Subject: Frame kit for our course quadcopters

Hello,

We rent quadcopter kits to colleges and flying clubs. We need a bare frame kit for a 10 inch long range FPV (pilot's view by camera) quadcopter. Students build it, wire it, strip it and hand it back, several times a year. Most running hours are on the bench or on a tether, but some clubs will want to fly it. Frames get dropped from benches and come back damp. A broken arm must be replaceable with hand tools while the other three stay in place.

We expect to take 1,000 kits a year and want to pay no more than 90 dollars each. Price counts for a lot, because we replace so many.

The built frame, without propellers, must fit our case: 450 x 330 x 60 mm inside. It should weigh no more than 350 g. Each motor pulls up to 35 N. The battery weighs up to 1.6 kg, is held by a 20 mm strap and sees 5 g, so 78 N. The camera needs a view at least 85 degrees wide with no propeller in it.

We already stock the rest, so the frame must take:

- motors with M3 screws on 16 or 19 mm bolt circles, and 254 mm propellers
- flight boards on 30.5 mm (M3), 20 mm (M2) or diagonal 25.5 mm squares, up to 16 mm tall as a stack
- a video transmitter on 30.5 or 20 mm squares, at the front or the rear
- a 19 mm wide camera with M2 side screws, tilted by hand
- an 18 x 18 x 6 mm satellite receiver, which should see the sky when the craft cruises 30 degrees or more nose down
- an SMA aerial socket, two thin receiver aerials and a T aerial with 4 mm legs

Please tell us plainly if anything here can't be had at the price.

Regards,
Fleet purchasing

**Design reasoning**

## What the loads ask

Four motors at 35 N lift 140 N. At 5 g that means about 2.85 kg all up (140 / 49), so hovering takes 7 N a motor. The full 35 N sizes the arms and the floor, and the battery's 78 N sizes the plate under it. Repeated building asks for few kinds of fastener and no loose nuts in the frame.

## Keeping propellers out of the picture

The camera's side screws sit 127 mm ahead of the frame's centre. The clear view is the angle between the two front propeller discs, seen from there.

| Motor layout | Clear view | Result |
|---|---|---|
| Square, 290 mm pitch, the longest the case allows | about 45° | misses 85° |
| Rectangle, 360 mm wide front and rear | about 95° | works, but the rear motors sit 227 mm from the centre |
| Trapezium, 360 mm front, 320 mm rear | about 95° | chosen: rear motors at 212 mm |

Only the front pair needs the width. The narrower rear shortens those arms and their bending moment. Front and rear motors stand 259 mm apart, which leaves 5 mm between propeller tips. The diagonal wheelbase is 427 mm.

## Arms that come off one at a time

A floor and four arms cut as one piece would need the fewest screws, but one broken arm would scrap it all. I clamp four separate arms between a belly plate below and a deck plate above. Each arm has three root screws and two brace screws, all driven from below. With these out, and that corner's board nut off (or, under a diagonal board, its front or rear screw out), a front arm draws forwards and a rear arm backwards, far enough to clear the strut's end, and then outwards.

The left arms are the right arms turned over, so two shapes make all four.

The belly plate runs on to the nose and the deck plate to the tail, so neither covers the full length. Their mid-planes are 9 mm apart. They take the root moment as push and pull: 35 N × 173 mm / 9 mm is about 670 N. Eight standoffs join them to the top plate as a box.

## Arm thickness

The worst arm section runs through the outermost root screw, 173 mm from the front motor. The arm is 20 mm wide there, less the 3.2 mm hole.

- At 7 mm thick: 35 × 173 / (16.8 × 7² / 6) = 44 MPa.
- At 5 mm thick: 87 MPa.

Carbon laminate bears both. I allow it 100 MPa, about a fifth of its strength along the fibres, because the arms pull on the plates slantwise. Stiffness decides: at full thrust an arm alone lifts some 2.3 mm if it is 7 mm thick, and over 6 mm if it is 5 mm thick.

So the arms are 7 mm. They taper to a 13 mm neck beside a 24 mm wide motor pad, where the moment is small.

## Which sheet bears the thrust

| Sheet | Mass of frame | Behaviour | Price |
|---|---|---|---|
| Carbon laminate | near 335 g | motor pads lift under 3 mm at full thrust | highest |
| Aluminium | over 500 g | stiff enough | low |
| Phenolic laminate | 310 g | about a sixth as stiff as carbon | low |

Aluminium breaks the 350 g limit. Phenolic laminate would serve the price, in a fleet that mostly sits on benches and breaks often. But at about 8 GPa an arm alone would lift some 14 mm at full thrust, and the floor plates would see up to 70 MPa (50 × 35 / 25), above the 50 MPa that I allow phenolic. Nothing keeps a rented kit on the bench or its throttle low, so every kit is cut from carbon laminate, though it is the dearest.

## Holding the arms apart

With 5 mm between tips, the arms must not swing together. A 2.5 mm side brace lies on each front and rear arm pair, with two screws at each end so that the joint can't pivot. A 2 mm cross strut ties the brace's middle to an ear of the deck plate.

## Boards, battery and leads

- **Stack:** four M3 x 30 screws come up through belly, arm and deck, and stand 18 mm above their press nuts as studs on the 30.5 mm square. The bay gives 25 mm from nut to top plate.
- **Other boards:** the deck has holes for the 20 mm and diagonal 25.5 mm squares. Openings in the belly plate and arm roots let a driver reach them from below.
- **Transmitter:** one seat is on the belly plate ahead of the stack, one on the deck plate behind it.
- **Under every board:** insulating tape covers the plate, and the board stands clear of it on its own rubber grommets or on nylon spacers, because bare solder joints would short on carbon. In the stack these count towards the 16 mm.
- **Battery:** nibs on the top plate's edges keep the 20 mm strap from sliding.
- **Leads:** motor wires are taped along the arms, with their insulation whole, because carbon conducts. The belly plate's edges have notches for cable ties, the top plate has a window for leads, and the tail mount has an arch for them.

## Soft mounts for camera and aerials

Camera and aerials take the knocks at both ends, so their mounts are TPU, 90 Shore A.

Each camera cheek is a sleeve on a nose standoff with a wing to the camera's side screw. The 5.85 mm bore stretches over 6 mm lands. A 2.5 % stretch at 30 MPa presses with about 0.27 MPa on about 200 mm², so at a friction of 0.9 it turns at about 0.15 N m. A bare 3 g cheek at 5 g needs less than 0.003 N m. A camera screwed between both cheeks locks them.

The tail mount grips the two tail standoffs in the same way. Its receiver pocket slopes at 45°, so at 30° nose down the receiver is 15° from level.

I mould these pieces. A printed bore can vary by as much as the 0.15 mm grip, and printed layers could split at the 1.2 mm receiver lips. The tools are the price of that: at an estimated 33,000 dollars they add 11 dollars a kit if spread over three years.

## Pieces and how they are made

| Piece | Count | Material | Process |
|---|---|---|---|
| Belly, deck and top plate, 2 mm | 1 each | carbon laminate | drilled and routed in one set-up |
| Front arm, rear arm, 7 mm | 2 + 2 | carbon laminate | routed along the fibres, chamfered on both faces |
| Side brace, 2.5 mm | 2 | carbon laminate | drilled and routed |
| Cross strut, 2 mm | 2 | carbon laminate | drilled and routed |
| Camera cheeks | 1 + 1 | TPU | moulded, one slide |
| Tail mount | 1 | TPU | moulded with slides, aerial tubes then drilled |
| Standoffs, 26 and 35 mm | 6 + 2 | aluminium 6061-T6, anodised | bought |
| Press nuts M3 | 20 | stainless steel | bought |
| Button screws M3, four lengths | 36 | stainless steel | bought |

Routing asks for rounded inside corners, so the outlines are arcs joined by tangents. Every screw takes the same 2 mm key.

## Building and stripping

1. Press ten nuts into the deck plate and five into each brace.
2. Lay down the belly plate, the four arms and the deck plate.
3. Fit the root screws and standoffs.
4. Add the braces, then the struts.
5. Push the cheeks and the tail mount over their standoffs.
6. Close the bay with the top plate and eight screws.

Screws get thread lock, which must be renewed at each rebuild.

## Check against the brief

| Target | Verdict |
|---|---|
| 35 N on each motor | met by estimate: the arms see 44 MPa and the floor plates up to 70 MPa, below the 100 MPa allowed; to be proved on a carbon frame |
| 78 N from the battery | met by estimate: the top plate reaches 50 MPa at about 73 N, so it sees 53 MPa (50 × 78 / 73), below the 100 MPa allowed; to be proved on a carbon frame |
| View of 85° | met, about 95° |
| Case 450 x 330 x 60 mm | met, 405 x 293 x 49 mm |
| 350 g | to be weighed, near 335 g by estimate |
| 254 mm propellers | met at rest, 5 mm between tips; at full thrust the bent arms lean neighbouring propellers towards each other: with 3 mm of lift, a tilt of 1.5 × 3 / 173 = 0.026 moves each, some 35 mm up, 0.9 mm in along its arm, which should leave about 4 mm; to be tested. The 17 mm of lift in phenolic would close the gap |
| Motors, boards, transmitter, camera, receiver, aerials, strap | met, on the sizes given: motor slots for 16 to 21 mm circles, board holes on all three squares, 19.2 mm between the cheeks, a pocket that squeezes the 18 mm receiver by 0.5 mm, a 6.5 mm SMA hole, 3 mm aerial tubes, a 3.8 mm clip for the 4 mm legs, 21.6 mm between the strap's nibs |
| Stack 16 mm tall | not assured: the 18 mm studs leave 2 mm above the stack for thin nuts, 1.8 mm high, but an M3 x 30 screw may be 0.4 mm short. It must become M3 x 35, which would end 2 mm below the top plate |
| Receiver's view of the sky | met, 15° from level at 30° nose down |
| One arm replaced alone | met, five screws from below and one board nut, or one board screw under a diagonal board |
| Drops and damp | to be tested, above all damp at the cut laminate edges and where the aluminium standoffs touch carbon, which can corrode them; before release the edges need a resin seal and the standoffs' ends a coat of lacquer |
| Built and stripped several times a year | to be tested: each rebuild wears the standoffs' aluminium threads and the press nuts' hold in the laminate, so the number they bear must be found and a time set to replace them |
| 1,000 a year | met by routing and moulding: 4 kits a working day (1,000 / 250) are 12 moulded pieces and 44 routed ones, which gives one router 11 minutes for each in eight hours |
| Flown by some clubs | to be tested in flight: carbon, six times as stiff as phenolic, cuts the lift of the motor pads from 17 mm to under 3 mm (17 / 6) and raises the ringing of the arms from 20 Hz to near 50 Hz (20 × √6) |
| 90 dollars | not costed; two arm shapes and bought hardware serve it, carbon sheet and the moulds for the soft mounts work against it |

The weak spot is stiffness. In phenolic, with the floor's give, the motor pads would lift 14 to 17 mm at full thrust, and the arms would ring near 20 Hz, which would disturb a flight controller. In carbon the pads should lift under 3 mm and the arms ring near 50 Hz. Whether a flight controller is steady with that, only a flight can show.

## What the carbon frame must still show

No kit goes out, even for building, until a carbon frame has kept to 350 g, borne 35 N a motor, with its propeller tips still apart, and 78 N on its top plate, and then flown steadily: whoever builds a kit can fit propellers and run it. Carbon must also be quoted: above 90 dollars, the buyer has to say whether to pay the difference.

design.py (build123d, millimetres) builds the pieces and their assembly, and ends with product, the parts list, where each made piece names the folder of its shop programs. Its other words: bodies: what moves as one, the first standing still; joins: how the copies of a body hold; joints: a tree, each at 0 in the pose drawn; holds_by: the pair that keeps a setting, or hand, or load; order: each copy with the way it comes from, and how far; show: about six seconds of the product at work; yearly: how many are made in a year; spec: the ratings, loads, sizes and flows of such a product.

FILE: design.py
import math

from build123d import *


# Places are those of the upright frame: x to the right, y to the nose, z up from the underside of the arms.
LAMINATE = "3K twill carbon fibre laminate"
SOFT = "TPU"

# Layers
ARM_T = 7
PLATE_T, BRACE_T, STRUT_T = 2, 2.5, 2
BAY = 35  # belly plate to top plate
DECK_TOP = ARM_T + PLATE_T
DECK_BAY = BAY - DECK_TOP

# Holes
M2_CLEAR, M3_CLEAR = 2.2, 3.2
NUT_HOLE = 4.2  # standard hole for an M3 broaching nut
STACK, SMALL_STACK = 30.5, 20  # standard board patterns, M3 and M2
WHOOP, ACCESS_D = 25.5, 6  # standard board pattern, set diagonally, and the driver's way to it
FRONT_SEAT, REAR_SEAT = 74.5, -68  # middles of the two transmitter seats

# Screw places, right side
FRONT_NUT, REAR_NUT = (28.5, 19.5), (28, -20.5)
FRONT_POST, REAR_POST = (30, 33.5), (27.5, -34.5)
NOSE_POST, TAIL_POST = (20, 114.5), (17.5, -98)
FRONT_MOTOR, REAR_MOTOR = (180, 120), (160, -138.5)
FRONT_SWEEP, REAR_SWEEP = 31.5, 40

# Brace and strut
BRACE_MID, BRACE_SPLAY = (128, -7), 4.5
BRACE_W, BRACE_END_R, BRACE_BOSS_R, BRACE_BLEND = 10, 5.5, 6.5, 10
BRACE_OUTER, BRACE_INNER = 92, 83.5  # its holes, from the middle
STRUT_L, STRUT_W = 98, 9
STRUT_SLOT, STRUT_SLOT_FIRST, STRUT_SLOT_PITCH, STRUT_SLOTS = (7.5, 3.2), 24.5, 19, 4


def on_brace(along, inward=0):
    """A place measured from the middle of the right brace."""
    p = Vector(BRACE_MID) + Vector(-inward, along).rotate(Axis.Z, -BRACE_SPLAY)
    return p.X, p.Y


STRUT_EAR = on_brace(0, STRUT_L)

# Outlines are rows of arcs (x, y, radius), counter-clockwise, joined by tangents. A negative radius is a hollow.
# Arm: x runs outward from the motor axis
MOTOR_BORE = 7.5
MOTOR_SLOT = (8, 10.5)  # radii: M3 on the standard 16 and 19 mm bolt circles
PAD = [(-22, -22.5, -16), (-7.3, -7.7, 4.3), (0, -20.3, -10), (7.3, -7.7, 4.3), (20.7, 0, 5)]
PAD_WINDOW = [(11.8, 0, 1.4), (16.4, -2.6, 1.9), (20.7, 0, 2), (16.4, 2.6, 1.9)]
LUG_R, LUG_BLENDS = 4, [(-5.5, 1.6), (11, 4)]  # each blend: along the flank from the lug, radius
ARM_CHAMFER = 0.5
ROOT_END, ROOT_SIDE = (0, 47.8, -22), (49.3, 0, -24)  # the root's hollows, from the middle of the frame
ROOT_STOCK = [(-10, 22, 5), (-10, -10, 5), (22, -10, 5)]  # trimmed off at the seams
ROOT_SEAM = 0.2  # gap between the four roots, on the frame's centre lines

# Belly and deck plates, right halves
LOBE_R, EAR_R, EDGE = 5.3, 4.7, 18.2
SEAT_R, SEAT_BLEND, SEAT_RUN = 5.5, 3, 6.4
TIE_NOTCHES = (42, 72.3)
WINDOW, WINDOW_R, WINDOW_PITCH, WINDOWS = (10.8, 8), 2.4, 12.7, 5
BELLY_WINDOWS, DECK_WINDOWS = 64.6, -56.8
STAR_TIP_R, STAR_FLANK = 3.2, (24, 13.8)
NOSE_WINDOW = [(0, 103, 2.3), (2, 107.5, 3), (0, 115.3, 1.3)]
CROSS_WINDOW = [(3, 3, 1.2), (7.8, 3, 1.2), (SMALL_STACK / 2, SMALL_STACK / 2, -5.9), (3, 7.8, 1.2)]  # four of them
REAR_LOBES = [(*REAR_POST, LOBE_R), (39.5, -27.8, -8), (*REAR_NUT, LOBE_R)]
FRONT_LOBES = [(*FRONT_NUT, LOBE_R), (40.7, 25.3, -8), (*FRONT_POST, LOBE_R)]


def seat_lobe(y):
    """The edge swells round a screw of a transmitter seat."""
    return [(EDGE + SEAT_BLEND, y - SEAT_RUN, -SEAT_BLEND), (STACK / 2, y, SEAT_R), (EDGE + SEAT_BLEND, y + SEAT_RUN, -SEAT_BLEND)]


def tie_notch(y, shoulder=1.5, half=2.9):
    """A notch in the edge for a cable tie."""
    return [(EDGE - shoulder, y - half, shoulder), (15.5, y, -1.2), (EDGE - shoulder, y + half, shoulder)]


BELLY = [(0, -52.5, -27), *REAR_LOBES, (45.5, 0, -20), *FRONT_LOBES, (22.7, 40.7, -4.5),
         *tie_notch(TIE_NOTCHES[0]), *seat_lobe(FRONT_SEAT - STACK / 2), *tie_notch(TIE_NOTCHES[1]), *seat_lobe(FRONT_SEAT + STACK / 2),
         (EDGE + 10, 101, -10), (*NOSE_POST, EAR_R), (11.3, 119.3, -5), (0, 116, 6)]
DECK = [(0, -103, -13.2), (*TAIL_POST, EAR_R), *seat_lobe(REAR_SEAT - STACK / 2), *seat_lobe(REAR_SEAT + STACK / 2)[:2],
        (22.8, -44.3, -4.5), *REAR_LOBES, (30.5, -9.5, -3.5), (*STRUT_EAR, SEAT_R), (30.5, 10.3, -3.5), *FRONT_LOBES, ROOT_END]

# Top plate, right half
TOP_EDGE, TOP_TAIL_EDGE = 21.8, 17.2
STRAP_NIB = 14
SPARE_D, SPARE_R = 4.8, 5.7  # spare holes and ears for accessories
SPARE_REAR, SPARE_FRONT, SPARE_MID = (32.7, 66), (28.5, 95.5), (0, 71.3)


def strap_nib(y, blend=1.2, half=3.2):
    """A nib that keeps the battery strap from sliding."""
    return [(TOP_EDGE + blend, y - half, -blend), (TOP_EDGE + 0.9, y, 1.6), (TOP_EDGE + blend, y + half, -blend)]


TOP = [(0, -99, -12.4), (*TAIL_POST, EAR_R), (19.8, -89.5, 2.4), (TOP_TAIL_EDGE + 3, -82, -3), (TOP_TAIL_EDGE + 9, -48.5, -9),
       (*REAR_POST, EAR_R), (TOP_EDGE + 5.5, -23.5, -5.5), *strap_nib(-STRAP_NIB), *strap_nib(STRAP_NIB), (TOP_EDGE + 6.5, 22, -6.5),
       (*FRONT_POST, EAR_R), (TOP_EDGE + 1.2, 39.8, -1.2), (TOP_EDGE + 4.5, 55.3, -4.5), (*SPARE_REAR, SPARE_R), (32, 80, -8), (29, 83.8, -5),
       (*SPARE_FRONT, SPARE_R), (*NOSE_POST, EAR_R), (18.5, 98.3, -3), (0, 96.3, -17)]
VENT_R, VENT_PITCH, VENTS = 1.6, 20.7, 3
WIDE_VENT = [(6.8, 35.4), (6.8, 30.5), (14.7, 23), (14.7, 28)]
NARROW_VENT = [(5.6, -25), (5.6, -31), (10.4, -35.6), (10.4, -29.8)]
LONG_VENT = [(11.9, 59.6), (11.9, 46.3), (14.9, 42.8), (14.9, 58.6)]
NOSE_VENT = [(9.2, 70.8), (12.8, 68.9), (16.3, 74.2), (12, 75), (9.2, 73)]
LEAD_WINDOW = [(0, 53.7, -1.8), (3.6, 54.6, 1.5), (3.6, 62.6, 1.5), (0, 75, -11.2)]

# Standoffs, bought
POST_D, POST_WAIST, POST_LAND, POST_CHAMFER = 6, 4.8, 6, 0.3
KNURL_GROOVES, KNURL_W, KNURL_TWIST = 12, 0.5, 75  # a diamond knurl; POST_D is over its crests
THREAD_D, THREAD_PITCH, THREAD_LEAD = 3, 0.5, 0.2
TAP_DEPTH, DRILL_DEPTH = 7.5, 9.5

# Sleeves of the soft mounts
SLEEVE_D = 9.2
SLEEVE_GRIP = 0.15  # they stretch this much over the two lands of a standoff: about 55 N to push on, 0.15 N m to swivel
SLEEVE_BORE = POST_D - SLEEVE_GRIP
SLEEVE_PLAY, SLEEVE_LEAD = 0.2, 0.5

# Camera cheek: the right one, pointing forward
CAMERA_GAP = 19.2  # standard 19 mm micro camera, M2 side screws
CHEEK_H, CHEEK_T, CHEEK_BEND = BAY - SLEEVE_PLAY, 2.8, 7
CHEEK_FACE = NOSE_POST[0] - CAMERA_GAP / 2
CAMERA_AHEAD, CAMERA_UP, CHEEK_TIP_R = 12.2, 17.6, 6.8
CHEEK_FOOT, CHEEK_CRANK = 16, 35
CHEEK_SCOOP = (8, 33, -8)
CAMERA_RECESS_D, CAMERA_RECESS_DEPTH = 4.6, 1
CHEEK_FOLD = 90  # folded in while no camera is fitted

# Tail mount: y from the tail standoffs, z from the deck
MOUNT_W, MOUNT_L, MOUNT_CORNER, MOUNT_WALL = 33.4, 37.2, 9, 3
MOUNT_H = DECK_BAY - SLEEVE_PLAY
SLOPE, SLOPE_AT = 45, (-24, 25.4)  # the slanted back; places on it run uphill from here
CRADLE_W, CRADLE_DEPTH, CRADLE_FROM, CRADLE_TO, CRADLE_WALL = 25.2, 10.3, -6, 17, 1.7
CRADLE_THROAT, CRADLE_THROAT_R, CRADLE_NOTCH = 13, 2, (8, 6)
LIP_END, LIP_T, LIP_R = 7, 1.2, 1.5
POCKET_W, POCKET_FROM, POCKET_TO = CRADLE_W - 2 * CRADLE_WALL, CRADLE_FROM + CRADLE_WALL, CRADLE_TO - CRADLE_WALL
# A standard 18 x 18 x 6 GPS receiver is pushed down under the lips, which lift, until it drops behind the upper wall.
RECEIVER, RECEIVER_GRIP = 18, 0.5  # that wall squeezes it against two stops under the lips
GUIDE_PLAY, GUIDE_L, GUIDE_RAMP = 0.2, 1.5, 3.5  # guides beside the stops centre it
LIP_LEAD, WALL_LEAD = 0.6, 0.8  # lead-ins under the lips and on the upper wall
SMA_AT, SMA_D, SMA_BOSS_D, SMA_BOSS_H, SMA_BOSS_R = -11.7, 6.5, 10.5, 1.2, 0.8  # standard SMA bulkhead socket
SMA_FLATS, SMA_PANEL = 8.3, 2.2  # a pocket keeps its 8 mm hexagon from turning and leaves thread for nut and aerial
SIDE_WINDOW = [(-9.6, 5, 1.3), (-9.6, 18.5, 1.3), (-20, 5, 1.3)]
SCALLOP_AT, SCALLOP_R = (12.4, 13), 12  # eases the sleeve over its standoff
TUBE_END, TUBE_WAY, TUBE_D, TUBE_BORE, TUBE_L = (20.4, -11.2, 27.4), (0.45, -0.5, 0.74), 6.3, 3, 13
TUBE_MOUTH_AT, TUBE_MOUTH_D, TUBE_MOUTH_DEPTH = (-5.8, 19.2), 3.4, 1.3  # blunts the bore's inner mouth
CLIP_AT, CLIP_D, CLIP_W, CLIP_FOOT, CLIP_FOOT_R = (-31.4, 5.3), 8, 34.2, 6.6, 0.5
CLIP_BORE, CLIP_SLIT, CLIP_MOUTH, CLIP_LEAD = 3.8, 2.8, 4.2, 2.6  # the 4 mm legs of a T aerial snap in from below and are gripped
LEAD_ARCH_R = 4.8

# Screws and nuts
HEAD_D, HEAD_H, HEAD_RIM, HEAD_TOP, KEY, KEY_DEPTH = 5.7, 1.65, 0.25, 2.6, 2, 1.1  # ISO 7380 M3
NUT_D, NUT_H, NUT_CHAMFER = 6.3, 1, 0.2
NUT_SHANK, NUT_KNURL, NUT_TEETH = 1.8, 4.6, 18  # the straight knurl cuts its own splines in the laminate
ARM_SCREW, STACK_SCREW = 14, 30
PLATE_SCREW, POST_SCREW = 8, 16  # their ends lie in the standoffs, except at the struts, where the 8 mm ones run through press nuts


def tangent(row, following):
    """The ends of the line from one arc to the next."""
    (x0, y0, r0), (x1, y1, r1) = row, following
    heading = math.atan2(y1 - y0, x1 - x0) - math.asin((r1 - r0) / math.hypot(x1 - x0, y1 - y0))
    out = Vector(math.sin(heading), -math.cos(heading))
    return Vector(x0, y0) + out * r0, Vector(x1, y1) + out * r1


def outline(rows):
    """The face inside a ring of arcs and their tangents."""
    tangents = [tangent(*pair) for pair in zip(rows, rows[1:] + rows[:1])]
    edges = []
    for (before, arrive), (leave, after) in zip(tangents[-1:] + tangents, tangents):
        edges += [Edge.make_tangent_arc(arrive, arrive - before, leave), Edge.make_line(leave, after)]
    return Face(Wire(edges))


def symmetric(half):
    """The rows of a right half, with those of the left."""
    return half + [(-x, y, r) for x, y, r in reversed(half) if x]


def flanks(half):
    """The corners of a polygon's right half, with those of the left."""
    return half + [(-x, y) for x, y in reversed(half)]


def both(*places):
    """Each place on the right, and its twin on the left."""
    return [(side * x, y) for x, y in places for side in (1, -1)]


def square(pitch, y=0):
    return both((pitch / 2, y + pitch / 2), (pitch / 2, y - pitch / 2))


def diamond(pitch):
    reach = pitch / math.sqrt(2)
    return [(reach, 0), (0, reach), (-reach, 0), (0, -reach)]


def star():
    """The opening under the board stack."""
    (reach, r), tip = STAR_FLANK, SMALL_STACK / 2
    return outline(symmetric([(0, -reach, -r), (tip, -tip, STAR_TIP_R), (reach, 0, -r), (tip, tip, STAR_TIP_R), (0, reach, -r)]))


def arm(motor, sweep, nut, post, way):
    """An arm about its motor axis. It is turned over for the other side. way: 1 at the front, -1 at the rear."""
    home = Location((motor[0], way * motor[1]), sweep).inverse()

    def local(x, y):
        p = (home * Pos(x, y)).position
        return p.X, p.Y

    root = [(*local(x, y), r) for x, y, r in (ROOT_END, *ROOT_STOCK, ROOT_SIDE)]
    inner, outer = [local(x, way * y) for x, y in (on_brace(way * BRACE_INNER), on_brace(way * BRACE_OUTER))]
    start, end = tangent(root[-1], PAD[0])
    flank = Plane(start, x_dir=end - start)
    lug_at = flank.to_local_coords(Vector(inner)).X
    before, after = [(*tuple(flank.from_local_coords((lug_at + along, -r)))[:2], -r) for along, r in LUG_BLENDS]
    with BuildPart() as part:
        with BuildSketch():
            add(outline([*root, before, (*inner, LUG_R), after, *PAD, *[(x, -y, r) for x, y, r in reversed(PAD) if y]]))
            with Locations(home * Pos(ROOT_SEAM / 2, ROOT_SEAM / 2)):
                Rectangle(2 * motor[0], 2 * motor[0], align=Align.MIN, mode=Mode.INTERSECT)
            add(home * star(), mode=Mode.SUBTRACT)
            with Locations([local(*p) for p in diamond(WHOOP)[:2]]):
                Circle(ACCESS_D / 2, mode=Mode.SUBTRACT)
        extrude(amount=ARM_T)
        chamfer(part.edges().filter_by(Plane.XY), ARM_CHAMFER)
        with BuildSketch():
            Circle(MOTOR_BORE / 2)
            with PolarLocations(sum(MOTOR_SLOT) / 2, 4, 45):
                SlotCenterToCenter(MOTOR_SLOT[1] - MOTOR_SLOT[0], M3_CLEAR)
            add(outline(PAD_WINDOW))
        extrude(amount=ARM_T, mode=Mode.SUBTRACT)
        with Locations(inner, outer, local(STACK / 2, STACK / 2), *[local(x, way * y) for x, y in (nut, post)]):
            Hole(M3_CLEAR / 2)
    return part.part


def make_front_arm():
    return arm(FRONT_MOTOR, FRONT_SWEEP, FRONT_NUT, FRONT_POST, 1)


def make_rear_arm():
    return arm(REAR_MOTOR, REAR_SWEEP, REAR_NUT, REAR_POST, -1)


ROOT_NUTS, STUDS = both(FRONT_NUT, REAR_NUT), square(STACK)
MID_POSTS, NOSE_POSTS, TAIL_POSTS = both(FRONT_POST, REAR_POST), both(NOSE_POST), both(TAIL_POST)
DECK_NUTS = ROOT_NUTS + STUDS + both(STRUT_EAR)
BRACE_HOLES = (-BRACE_OUTER, -BRACE_INNER, 0, BRACE_INNER, BRACE_OUTER)


def make_belly_plate():
    """Lies under the arm roots and runs on to the nose."""
    with BuildPart() as part:
        with BuildSketch():
            add(outline(symmetric(BELLY)))
            add([star(), outline(symmetric(NOSE_WINDOW))], mode=Mode.SUBTRACT)
            with Locations((0, BELLY_WINDOWS)), GridLocations(0, WINDOW_PITCH, 1, WINDOWS):
                RectangleRounded(*WINDOW, WINDOW_R, mode=Mode.SUBTRACT)
        extrude(amount=PLATE_T)
        with Locations(ROOT_NUTS + STUDS + MID_POSTS + NOSE_POSTS + square(STACK, FRONT_SEAT)):
            Hole(M3_CLEAR / 2)
        with Locations(square(SMALL_STACK, FRONT_SEAT)):
            Hole(M2_CLEAR / 2)
        with Locations(diamond(WHOOP)):
            Hole(ACCESS_D / 2)
    return part.part


def make_deck_plate():
    """Lies on the arm roots and runs on to the tail."""
    with BuildPart() as part:
        with BuildSketch():
            add(outline(symmetric(DECK)))
            with PolarLocations(0, 4):
                add(outline(CROSS_WINDOW), mode=Mode.SUBTRACT)
            with Locations((0, DECK_WINDOWS)), GridLocations(0, WINDOW_PITCH, 1, WINDOWS):
                RectangleRounded(*WINDOW, WINDOW_R, mode=Mode.SUBTRACT)
        extrude(amount=PLATE_T)
        with Locations(DECK_NUTS):
            Hole(NUT_HOLE / 2)
        with Locations(MID_POSTS + TAIL_POSTS + square(STACK, REAR_SEAT) + diamond(WHOOP)):
            Hole(M3_CLEAR / 2)
        with Locations(square(SMALL_STACK) + square(SMALL_STACK, REAR_SEAT)):
            Hole(M2_CLEAR / 2)
    return part.part


def make_top_plate():
    """Closes the bay and carries the battery."""
    wide, narrow, long, nose = [outline([(x, y, VENT_R) for x, y in vent]) for vent in (WIDE_VENT, NARROW_VENT, LONG_VENT, NOSE_VENT)]
    with BuildPart() as part:
        with BuildSketch():
            add(outline(symmetric(TOP)))
        extrude(amount=PLATE_T)
        with BuildSketch():
            with Locations([(0, -k * VENT_PITCH) for k in range(VENTS)]):
                add([wide, narrow])
            add([long, nose])
            mirror(about=Plane.YZ)
            add(outline(symmetric(LEAD_WINDOW)))
        extrude(amount=PLATE_T, dir=(0, 0, 1), mode=Mode.SUBTRACT)
        with Locations(MID_POSTS + NOSE_POSTS + TAIL_POSTS):
            Hole(M3_CLEAR / 2)
        with Locations(both(SPARE_REAR, SPARE_FRONT) + [SPARE_MID]):
            Hole(SPARE_D / 2)
    return part.part


def make_side_brace():
    with BuildPart() as part:
        with BuildSketch() as plan:
            Rectangle(2 * BRACE_OUTER, BRACE_W)
            Circle(BRACE_BOSS_R)
            with GridLocations(2 * BRACE_OUTER, 0, 2, 1):
                Circle(BRACE_END_R)
            fillet(plan.vertices().filter_by(lambda v: math.isclose(abs(v.Y), BRACE_W / 2)), BRACE_BLEND)
        extrude(amount=BRACE_T)
        with Locations([(x, 0) for x in BRACE_HOLES]):
            Hole(NUT_HOLE / 2)
    return part.part


def make_cross_strut():
    """From the brace, at the origin, to the deck plate's ear."""
    with BuildPart() as part:
        with BuildSketch():
            SlotCenterPoint((STRUT_L / 2, 0), (0, 0), STRUT_W)
            with Locations([(STRUT_SLOT_FIRST + k * STRUT_SLOT_PITCH, 0) for k in range(STRUT_SLOTS)]):
                SlotOverall(*STRUT_SLOT, mode=Mode.SUBTRACT)
        extrude(amount=STRUT_T)
        with Locations((0, 0), (STRUT_L, 0)):
            Hole(M3_CLEAR / 2)
    return part.part


def standoff(length, knurled):
    """Waisted, with a land at each end, and tapped M3."""
    r, waist, core = POST_D / 2, POST_WAIST / 2, (THREAD_D - THREAD_PITCH) / 2
    point, cone_end = core / math.tan(math.radians(59)), POST_LAND + 2 * (r - waist)
    groove = Face(Wire.make_polygon([(r - KNURL_W / 2, 0), (r + KNURL_W / 2, -KNURL_W), (r + KNURL_W / 2, KNURL_W)]))
    with BuildPart() as part:
        with BuildSketch(Plane.XZ):
            Polygon((0, DRILL_DEPTH + point), (core, DRILL_DEPTH), (core, TAP_DEPTH), (THREAD_D / 2, TAP_DEPTH), (THREAD_D / 2, THREAD_LEAD), (THREAD_D / 2 + THREAD_LEAD, 0),
                    (r - POST_CHAMFER, 0), (r, POST_CHAMFER), (r, POST_LAND), (waist, cone_end), (waist, length / 2), (0, length / 2), align=None)
        revolve(axis=Axis.Z)
        for hand in (1, -1) if knurled else ():
            with PolarLocations(0, KNURL_GROOVES, start_angle=hand * 90 / KNURL_GROOVES):
                add(Solid.extrude_linear_with_rotation(groove, (0, 0, 0), (0, 0, cone_end), hand * KNURL_TWIST), mode=Mode.SUBTRACT)
        mirror(about=Plane.XY.offset(length / 2))
    return part.part


def make_standoff():
    return standoff(DECK_BAY, knurled=True)


def make_nose_standoff():
    return standoff(BAY, knurled=False)  # smooth lands for the cheek to swivel on


def sleeve_bore(height):
    """The hole of a sleeve, with a lead-in at its foot."""
    r = SLEEVE_BORE / 2
    with BuildPart(mode=Mode.PRIVATE) as bore:
        with BuildSketch(Plane.XZ):
            Polygon((0, 0), (r + SLEEVE_LEAD, 0), (r, 2 * SLEEVE_LEAD), (r, height), (0, height), align=None)
        revolve(axis=Axis.Z)
    return bore.part


def cheek(side):
    """A sleeve with a cranked wing for the camera's side screw. side: 1 right, -1 left."""
    mid = CHEEK_FACE - CHEEK_T / 2
    flank = [(-SLEEVE_D, -1, 1), (CHEEK_FOOT - 1, -1, 1), (CAMERA_AHEAD, CAMERA_UP, CHEEK_TIP_R), CHEEK_SCOOP, (-1.2, CHEEK_H + 1, 1), (-SLEEVE_D, CHEEK_H + 1, 1)]
    bore = sleeve_bore(CHEEK_H)
    with BuildPart() as part:
        with BuildSketch() as plan:
            with BuildLine():
                FilletPolyline((0, 0), (-mid, mid * math.tan(math.radians(CHEEK_CRANK))), (-mid, BAY), radius=CHEEK_BEND)
                offset(amount=CHEEK_T / 2)
            make_face()
            Circle(SLEEVE_D / 2)
            fillet(plan.vertices().filter_by(lambda v: v.X < 0 and math.isclose(math.hypot(v.X, v.Y), SLEEVE_D / 2, abs_tol=1e-4)), CHEEK_T / 2)
        extrude(amount=CHEEK_H)
        with BuildSketch(Plane.YZ):
            add(outline(flank))
        extrude(amount=BAY, both=True, mode=Mode.INTERSECT)
        Cylinder(SLEEVE_D / 2, CHEEK_H, align=(Align.CENTER, Align.CENTER, Align.MIN))
        add(bore, mode=Mode.SUBTRACT)
        with Locations(Plane.YZ.offset(CHEEK_T - CHEEK_FACE) * Pos(CAMERA_AHEAD, CAMERA_UP)):
            CounterBoreHole(M2_CLEAR / 2, CAMERA_RECESS_D / 2, CAMERA_RECESS_DEPTH)
        if side < 0:
            mirror(about=Plane.YZ, mode=Mode.REPLACE)
    return part.part


def make_right_cheek():
    return cheek(1)


def make_left_cheek():
    return cheek(-1)


BACK = Plane((0, *SLOPE_AT), x_dir=(1, 0, 0), z_dir=Vector(0, 0, 1).rotate(Axis.X, SLOPE))
TUBES = [Plane((side * TUBE_END[0], *TUBE_END[1:]), z_dir=(side * TUBE_WAY[0], *TUBE_WAY[1:])) for side in (1, -1)]


def make_tail_mount(drilled=True):
    """Sleeves for the tail standoffs, a GPS cradle, an SMA socket's seat, two aerial tubes and a clip for a T aerial."""
    top_edge, foot = (Align.CENTER, Align.MAX), (Align.CENTER, Align.MIN)
    stop, guide = POCKET_TO - RECEIVER + RECEIVER_GRIP, (RECEIVER + GUIDE_PLAY) / 2
    pocket = [(guide, stop), (guide, stop + GUIDE_L), (POCKET_W / 2, stop + GUIDE_L + GUIDE_RAMP), (POCKET_W / 2, POCKET_TO)]
    slit = [(CLIP_MOUTH / 2, -CLIP_AT[1]), (CLIP_SLIT / 2, CLIP_LEAD - CLIP_AT[1]), (CLIP_SLIT / 2, 0)]
    bore = sleeve_bore(MOUNT_H)
    with BuildPart() as room:
        with BuildSketch() as plan:
            Rectangle(MOUNT_W - 2 * MOUNT_WALL, MOUNT_L - MOUNT_WALL, align=top_edge)
            fillet(plan.vertices().group_by(Axis.Y)[0], MOUNT_CORNER - MOUNT_WALL)
        extrude(amount=MOUNT_H)
        split(bisect_by=BACK.offset(-MOUNT_WALL), keep=Keep.BOTTOM)
    with BuildPart() as part:
        # Hood, open below and toward the bay
        with BuildSketch() as plan:
            Rectangle(MOUNT_W, MOUNT_L, align=top_edge)
            fillet(plan.vertices().group_by(Axis.Y)[0], MOUNT_CORNER)
        extrude(amount=MOUNT_H)
        split(bisect_by=BACK, keep=Keep.BOTTOM)
        with BuildSketch(Plane.YZ):
            add(outline(SIDE_WINDOW))
        extrude(amount=MOUNT_W, both=True, mode=Mode.SUBTRACT)
        with BuildSketch(Plane.YZ), Locations(CLIP_AT):
            add(outline(symmetric([(CLIP_FOOT / 2 - CLIP_FOOT_R, CLIP_FOOT_R - CLIP_AT[1], CLIP_FOOT_R), (0, 0, CLIP_D / 2)])))
        extrude(amount=CLIP_W / 2, both=True)
        for tube in TUBES:
            with BuildSketch(tube):
                Circle(TUBE_D / 2)
            extrude(amount=-TUBE_L)
        add(room.part, mode=Mode.SUBTRACT)
        # Cradle
        with BuildSketch(BACK), Locations((0, CRADLE_FROM)):
            Rectangle(CRADLE_W, CRADLE_TO - CRADLE_FROM, align=foot)
        extrude(amount=-CRADLE_DEPTH)
        with BuildSketch(BACK), Locations((0, CRADLE_FROM)):
            Rectangle(MOUNT_W - MOUNT_WALL, CRADLE_TO - CRADLE_FROM, align=foot)
        shoulders = extrude(amount=-CRADLE_DEPTH, mode=Mode.PRIVATE)
        add(split(shoulders, Plane.XY.offset(MOUNT_H), keep=Keep.BOTTOM, mode=Mode.PRIVATE))
        with BuildSketch(BACK.offset(-LIP_T)):
            Polygon(*flanks(pocket), align=None)
        extrude(amount=LIP_T + CRADLE_WALL - CRADLE_DEPTH, mode=Mode.SUBTRACT)
        with BuildSketch(BACK), Locations((0, POCKET_TO)):
            RectangleRounded(CRADLE_THROAT, POCKET_TO - POCKET_FROM, CRADLE_THROAT_R, align=top_edge)
        extrude(amount=CRADLE_WALL - CRADLE_DEPTH, mode=Mode.SUBTRACT)
        # Mouth: the walls step down from the lips' ends, and both lead the receiver in
        with BuildSketch(BACK) as mouth:
            with Locations((0, CRADLE_TO)):
                Rectangle(CRADLE_W, CRADLE_TO - LIP_END, align=top_edge)
                Rectangle(CRADLE_THROAT, CRADLE_TO, align=top_edge)
            fillet(mouth.vertices().group_by(Axis.Y)[1].sort_by(Axis.X)[1:3], LIP_R)
        extrude(amount=-LIP_T, mode=Mode.SUBTRACT)
        with BuildSketch(Plane(BACK.offset(-LIP_T).origin, x_dir=BACK.y_dir, z_dir=BACK.x_dir)):
            Polygon((LIP_END - 2 * LIP_LEAD, 0), (LIP_END, 0), (LIP_END, LIP_LEAD), align=None)
            Polygon((POCKET_TO, 0), (POCKET_TO, -WALL_LEAD), (POCKET_TO + WALL_LEAD, 0), align=None)
        extrude(amount=POCKET_W / 2, both=True, mode=Mode.SUBTRACT)
        with BuildSketch(BACK), Locations((0, CRADLE_TO)):
            Rectangle(*CRADLE_NOTCH, align=top_edge)
        extrude(amount=-CRADLE_DEPTH, mode=Mode.SUBTRACT)
        # SMA seat
        with BuildSketch(BACK), Locations((0, SMA_AT)):
            Circle(SMA_BOSS_D / 2)
        extrude(amount=SMA_BOSS_H)
        fillet(part.faces().sort_by(Axis(BACK.origin, BACK.z_dir))[-1].edges(), SMA_BOSS_R)
        with Locations(BACK.offset(SMA_BOSS_H) * Pos(0, SMA_AT)):
            Hole(SMA_D / 2, SMA_BOSS_H + 2 * MOUNT_WALL)
        with BuildSketch(BACK.offset(SMA_BOSS_H - SMA_PANEL)), Locations((0, SMA_AT)):
            RegularPolygon(SMA_FLATS / 2, 6, major_radius=False)
        extrude(amount=-MOUNT_WALL, mode=Mode.SUBTRACT)
        # Sleeves
        with Locations(both((TAIL_POST[0], 0))):
            Cylinder(SLEEVE_D / 2, MOUNT_H, align=(Align.CENTER, Align.CENTER, Align.MIN))
            add(bore, mode=Mode.SUBTRACT)
        # Scallops, aerial clip and the ways for the leads
        with BuildSketch(Plane.YZ):
            with Locations(SCALLOP_AT):
                Circle(SCALLOP_R)
            with Locations(CLIP_AT):
                Circle(CLIP_BORE / 2)
                Polygon(*flanks(slit), align=None)
        extrude(amount=MOUNT_W, both=True, mode=Mode.SUBTRACT)
        with BuildSketch(Plane.XZ.offset(MOUNT_L)):
            Circle(LEAD_ARCH_R)
        extrude(amount=-2 * MOUNT_WALL, mode=Mode.SUBTRACT)
        with BuildSketch(Plane.YZ), Locations(TUBE_MOUTH_AT):
            Circle(TUBE_MOUTH_D / 2)
        extrude(amount=MOUNT_W / 2 - MOUNT_WALL + TUBE_MOUTH_DEPTH, both=True, mode=Mode.SUBTRACT)
        if drilled:
            with Locations(*TUBES):
                Hole(TUBE_BORE / 2, 2 * TUBE_L)
    return part.part


def make_screw(length):
    """ISO 7380 M3 button head screw."""
    r, tip = THREAD_D / 2, 0.35
    with BuildPart() as part:
        with BuildSketch(Plane.XZ):
            with BuildLine():
                Polyline((HEAD_TOP / 2, HEAD_H), (0, HEAD_H), (0, -length), (r - tip, -length), (r, tip - length), (r, 0), (HEAD_D / 2, 0), (HEAD_D / 2, HEAD_RIM))
                RadiusArc((HEAD_D / 2, HEAD_RIM), (HEAD_TOP / 2, HEAD_H), -HEAD_D / 2)
            make_face()
        revolve(axis=Axis.Z)
        with BuildSketch(Plane.XY.offset(HEAD_H)):
            RegularPolygon(KEY / 2, 6, major_radius=False)
        extrude(amount=-KEY_DEPTH, mode=Mode.SUBTRACT)
    return part.part


def make_press_nut():
    """A flanged broaching nut. The screw comes from the shank's end, and draws the flange onto the plate."""
    with BuildPart() as part:
        Cylinder(NUT_D / 2, NUT_H, align=(Align.CENTER, Align.CENTER, Align.MIN))
        chamfer(part.edges().sort_by(Axis.Z)[-1], NUT_CHAMFER)
        with BuildSketch():
            Polygon(*[Vector((NUT_HOLE if k % 2 else NUT_KNURL) / 2, 0).rotate(Axis.Z, k * 180 / NUT_TEETH) for k in range(2 * NUT_TEETH)], align=None)
        extrude(amount=-NUT_SHANK)
        Hole(THREAD_D / 2)
    return part.part


REST_TAIL = BACK.from_local_coords((0, CRADLE_TO, -LIP_T)) + Vector(0, TAIL_POST[1], DECK_TOP)
REST_NOSE = Vector(0, NOSE_POST[1] + HEAD_TOP / 2, BAY + PLATE_T + HEAD_H)
ON_BACK = Rot(-math.degrees(math.atan2(REST_TAIL.Z - REST_NOSE.Z, REST_NOSE.Y - REST_TAIL.Y)), 0, 0) * Rot(0, 180, 0)
POSE = Pos(0, 0, -(ON_BACK * Pos(REST_TAIL)).position.Z) * ON_BACK


def at(place, z, turn=0):
    return POSE * Location((*place, z), turn)


def from_below(place, z):
    return at(place, z) * Rot(180, 0, 0)


def arm_places(motor, sweep):
    """The arm as cut, and its twin turned over."""
    cut = Rot(0, 0, 0 if motor[1] > 0 else 180) * Location((motor[0], abs(motor[1])), sweep)
    return [POSE * cut, POSE * Location((0, 0, ARM_T), (0, 180, 0)) * cut]


BRACE_ENDS = both(*[on_brace(s) for s in BRACE_HOLES if s])
BRACE_NUTS = both(*[on_brace(s) for s in BRACE_HOLES])

if __name__ == "__main__":
    front_arm, rear_arm, brace, strut = make_front_arm(), make_rear_arm(), make_side_brace(), make_cross_strut()
    post, nose_post, nut = make_standoff(), make_nose_standoff(), make_press_nut()
    plate_screw, arm_screw, post_screw, stack_screw = [make_screw(n) for n in (PLATE_SCREW, ARM_SCREW, POST_SCREW, STACK_SCREW)]
    assembly = Compound(children=[
        at((0, 0), -PLATE_T) * make_belly_plate(),  # Belly plate-1
        at((0, 0), ARM_T) * make_deck_plate(),  # Deck plate-1
        at((0, 0), BAY) * make_top_plate(),  # Top plate-1
        *[place * front_arm for place in arm_places(FRONT_MOTOR, FRONT_SWEEP)],  # Front arm
        *[place * rear_arm for place in arm_places(REAR_MOTOR, REAR_SWEEP)],  # Rear arm
        *[at(p, ARM_T, 90 - side * BRACE_SPLAY) * brace for p, side in zip(both(BRACE_MID), (1, -1))],  # Side brace
        *[at(p, ARM_T - STRUT_T, 90 + side * (90 - BRACE_SPLAY)) * strut for p, side in zip(both(BRACE_MID), (1, -1))],  # Cross strut
        *[at(p, DECK_TOP) * post for p in MID_POSTS + TAIL_POSTS],  # Standoff
        *[at(p, 0) * nose_post for p in NOSE_POSTS],  # Nose standoff
        at(NOSE_POSTS[0], 0, CHEEK_FOLD) * make_right_cheek(),  # Right camera cheek-1
        at(NOSE_POSTS[1], 0, -CHEEK_FOLD) * make_left_cheek(),  # Left camera cheek-1
        at((0, TAIL_POST[1]), DECK_TOP) * make_tail_mount(),  # Tail mount-1
        *[at(p, DECK_TOP) * nut for p in DECK_NUTS],  # Press nut
        *[at(p, ARM_T + BRACE_T) * nut for p in BRACE_NUTS],  # Press nut
        *[from_below(p, -PLATE_T) * stack_screw for p in STUDS],  # Stack screw, thread lock
        *[from_below(p, -PLATE_T) * post_screw for p in MID_POSTS],  # Standoff screw, thread lock
        *[from_below(p, -PLATE_T) * arm_screw for p in ROOT_NUTS],  # Arm screw, thread lock
        *[from_below(p, 0) * arm_screw for p in BRACE_ENDS],  # Arm screw, thread lock
        *[from_below(p, -PLATE_T) * plate_screw for p in NOSE_POSTS],  # Plate screw, thread lock
        *[from_below(p, ARM_T) * plate_screw for p in TAIL_POSTS],  # Plate screw, thread lock
        *[from_below(p, ARM_T - STRUT_T) * plate_screw for p in both(BRACE_MID, STRUT_EAR)],  # Plate screw, thread lock
        *[at(p, BAY + PLATE_T) * plate_screw for p in MID_POSTS + TAIL_POSTS + NOSE_POSTS],  # Plate screw, thread lock
    ])


def point(place, z):
    return list(at(place, z).position)


def copies(name, first, last, step=1):
    return [f"{name}-{k}" for k in range(first, last + 1, step)]


def screws(kind, first, last):
    return copies(f"{kind} screw, thread lock", first, last)


def tapped(start, end):
    return {"male": False, "d": THREAD_D, "pitch": THREAD_PITCH, "from": [0, 0, start], "to": [0, 0, end]}


def tapped_ends(length):
    return [tapped(0, TAP_DEPTH), tapped(length, length - TAP_DEPTH)]


def put(names, way, travel=40):
    return {"put": names, "from": way, "travel": travel}


UP, DOWN = list((ON_BACK * Pos(0, 0, 1)).position), list((ON_BACK * Pos(0, 0, -1)).position)
CARBON, BLACK = "#3c3d3e plastic", "#232427 plastic"
NUTS_IN = {"Deck plate-1": copies("Press nut", 1, 10), "Side brace-1": copies("Press nut", 11, 20, 2), "Side brace-2": copies("Press nut", 12, 20, 2)}
MOTOR_SEATS = dict(zip(["Front arm-1", "Front arm-2", "Rear arm-2", "Rear arm-1"], both(FRONT_MOTOR, REAR_MOTOR)))

product = {
    "name": "DF-V2 10 inch long range FPV quadcopter frame kit",
    "yearly": 1000,
    "pieces": {
        "Belly plate": {"folder": "belly_plate", "material": LAMINATE, "finish": CARBON},
        "Deck plate": {"folder": "deck_plate", "material": LAMINATE, "finish": CARBON},
        "Top plate": {"folder": "top_plate", "material": LAMINATE, "finish": CARBON},
        "Front arm": {"folder": "front_arm", "material": LAMINATE, "finish": CARBON},
        "Rear arm": {"folder": "rear_arm", "material": LAMINATE, "finish": CARBON},
        "Side brace": {"folder": "side_brace", "material": LAMINATE, "finish": CARBON},
        "Cross strut": {"folder": "cross_strut", "material": LAMINATE, "finish": CARBON},
        "Right camera cheek": {"folder": "right_cheek", "material": SOFT, "finish": BLACK},
        "Left camera cheek": {"folder": "left_cheek", "material": SOFT, "finish": BLACK},
        "Tail mount": {"folder": "tail_mount", "material": SOFT, "finish": BLACK},
        "Standoff": {"bought": f"waisted aluminium standoff M3 x {DECK_BAY}, knurled ends, {POST_D} across", "material": "aluminium 6061-T6",
                     "finish": "grey anodised aluminium", "grams": 1.2, "threads": tapped_ends(DECK_BAY)},
        "Nose standoff": {"bought": f"waisted aluminium standoff M3 x {BAY}, smooth ends, {POST_D} across", "material": "aluminium 6061-T6",
                          "finish": "grey anodised aluminium", "grams": 1.7, "threads": tapped_ends(BAY)},
        "Press nut": {"bought": f"knurled broaching nut M3 for laminate, flange {NUT_D} x {NUT_H}, knurl {NUT_KNURL} x {NUT_SHANK}", "material": "stainless steel 303",
                      "finish": "stainless steel", "grams": 0.3, "threads": [tapped(NUT_H, -NUT_SHANK)]},
        "Stack screw, thread lock": {"bought": f"ISO7380 M3x{STACK_SCREW}", "finish": "stainless steel"},
        "Standoff screw, thread lock": {"bought": f"ISO7380 M3x{POST_SCREW}", "finish": "stainless steel"},
        "Arm screw, thread lock": {"bought": f"ISO7380 M3x{ARM_SCREW}", "finish": "stainless steel"},
        "Plate screw, thread lock": {"bought": f"ISO7380 M3x{PLATE_SCREW}", "finish": "stainless steel"},
    },
    "bodies": {"frame": ["Belly plate-1"], "right cheek": ["Right camera cheek-1"], "left cheek": ["Left camera cheek-1"]},
    "joins": [[name, plate, "press"] for plate, names in NUTS_IN.items() for name in names] + [["Tail mount-1", name, "press"] for name in copies("Standoff", 5, 6)],
    # The kit has no motor, board or cable. Its only moving parts are the cheeks, which are turned by hand, one at a time.
    # The stretched sleeve holds a bare cheek; a camera screwed between the two locks both.
    "joints": [
        {"name": "right cheek swivel", "type": "hinge", "on": "frame", "moves": "right cheek", "at": point(NOSE_POSTS[0], BAY / 2), "axis": DOWN,
         "holds_by": ["Right camera cheek-1", "Nose standoff-1"]},
        {"name": "left cheek swivel", "type": "hinge", "on": "frame", "moves": "left cheek", "at": point(NOSE_POSTS[1], BAY / 2), "axis": UP,
         "holds_by": ["Left camera cheek-1", "Nose standoff-2"]},
    ],
    "order": [
        *[{"group": plate, "steps": [{"put": [plate]}, put(names, UP, 10)]} for plate, names in NUTS_IN.items()],
        {"put": ["Belly plate-1"]},
        *[put([name], UP) for name in copies("Front arm", 1, 2) + copies("Rear arm", 1, 2)],
        put(["@Deck plate-1"], UP),
        put(screws("Stack", 1, 4), DOWN),
        put(screws("Arm", 1, 4), DOWN),
        put(screws("Standoff", 1, 4), DOWN),
        put(screws("Plate", 1, 4), DOWN),
        put(copies("Standoff", 1, 6) + copies("Nose standoff", 1, 2), UP),
        put(["@Side brace-1"], UP),
        put(["@Side brace-2"], UP),
        put(screws("Arm", 5, 12), DOWN),
        put(copies("Cross strut", 1, 2), DOWN),
        put(screws("Plate", 5, 8), DOWN),
        put(["Right camera cheek-1", "Left camera cheek-1", "Tail mount-1"], UP),
        put(["Top plate-1"], UP),
        put(screws("Plate", 9, 16), UP),
    ],
    "show": [
        {"move": {"right cheek swivel": CHEEK_FOLD}, "seconds": 1.3},
        {"move": {"left cheek swivel": CHEEK_FOLD}, "seconds": 1.3},
        {"move": {"right cheek swivel": CHEEK_FOLD, "left cheek swivel": CHEEK_FOLD}, "seconds": 1},
        {"move": {"left cheek swivel": 0}, "seconds": 1.2},
        {"move": {"right cheek swivel": 0}, "seconds": 1.2},
    ],
    "spec": {
        "grams": 335,
        "loads": [*[{"on": name, "newtons": 35, "way": UP, "at": point(p, ARM_T)} for name, p in MOTOR_SEATS.items()],
                  {"on": "Top plate-1", "newtons": 78, "way": DOWN, "at": point((0, 0), BAY + PLATE_T)}],
        "mates": [["Deck plate-1", f"holes {STACK}"], ["Deck plate-1", f"holes {SMALL_STACK}"], ["Belly plate-1", f"holes {STACK}"]],
    },
}
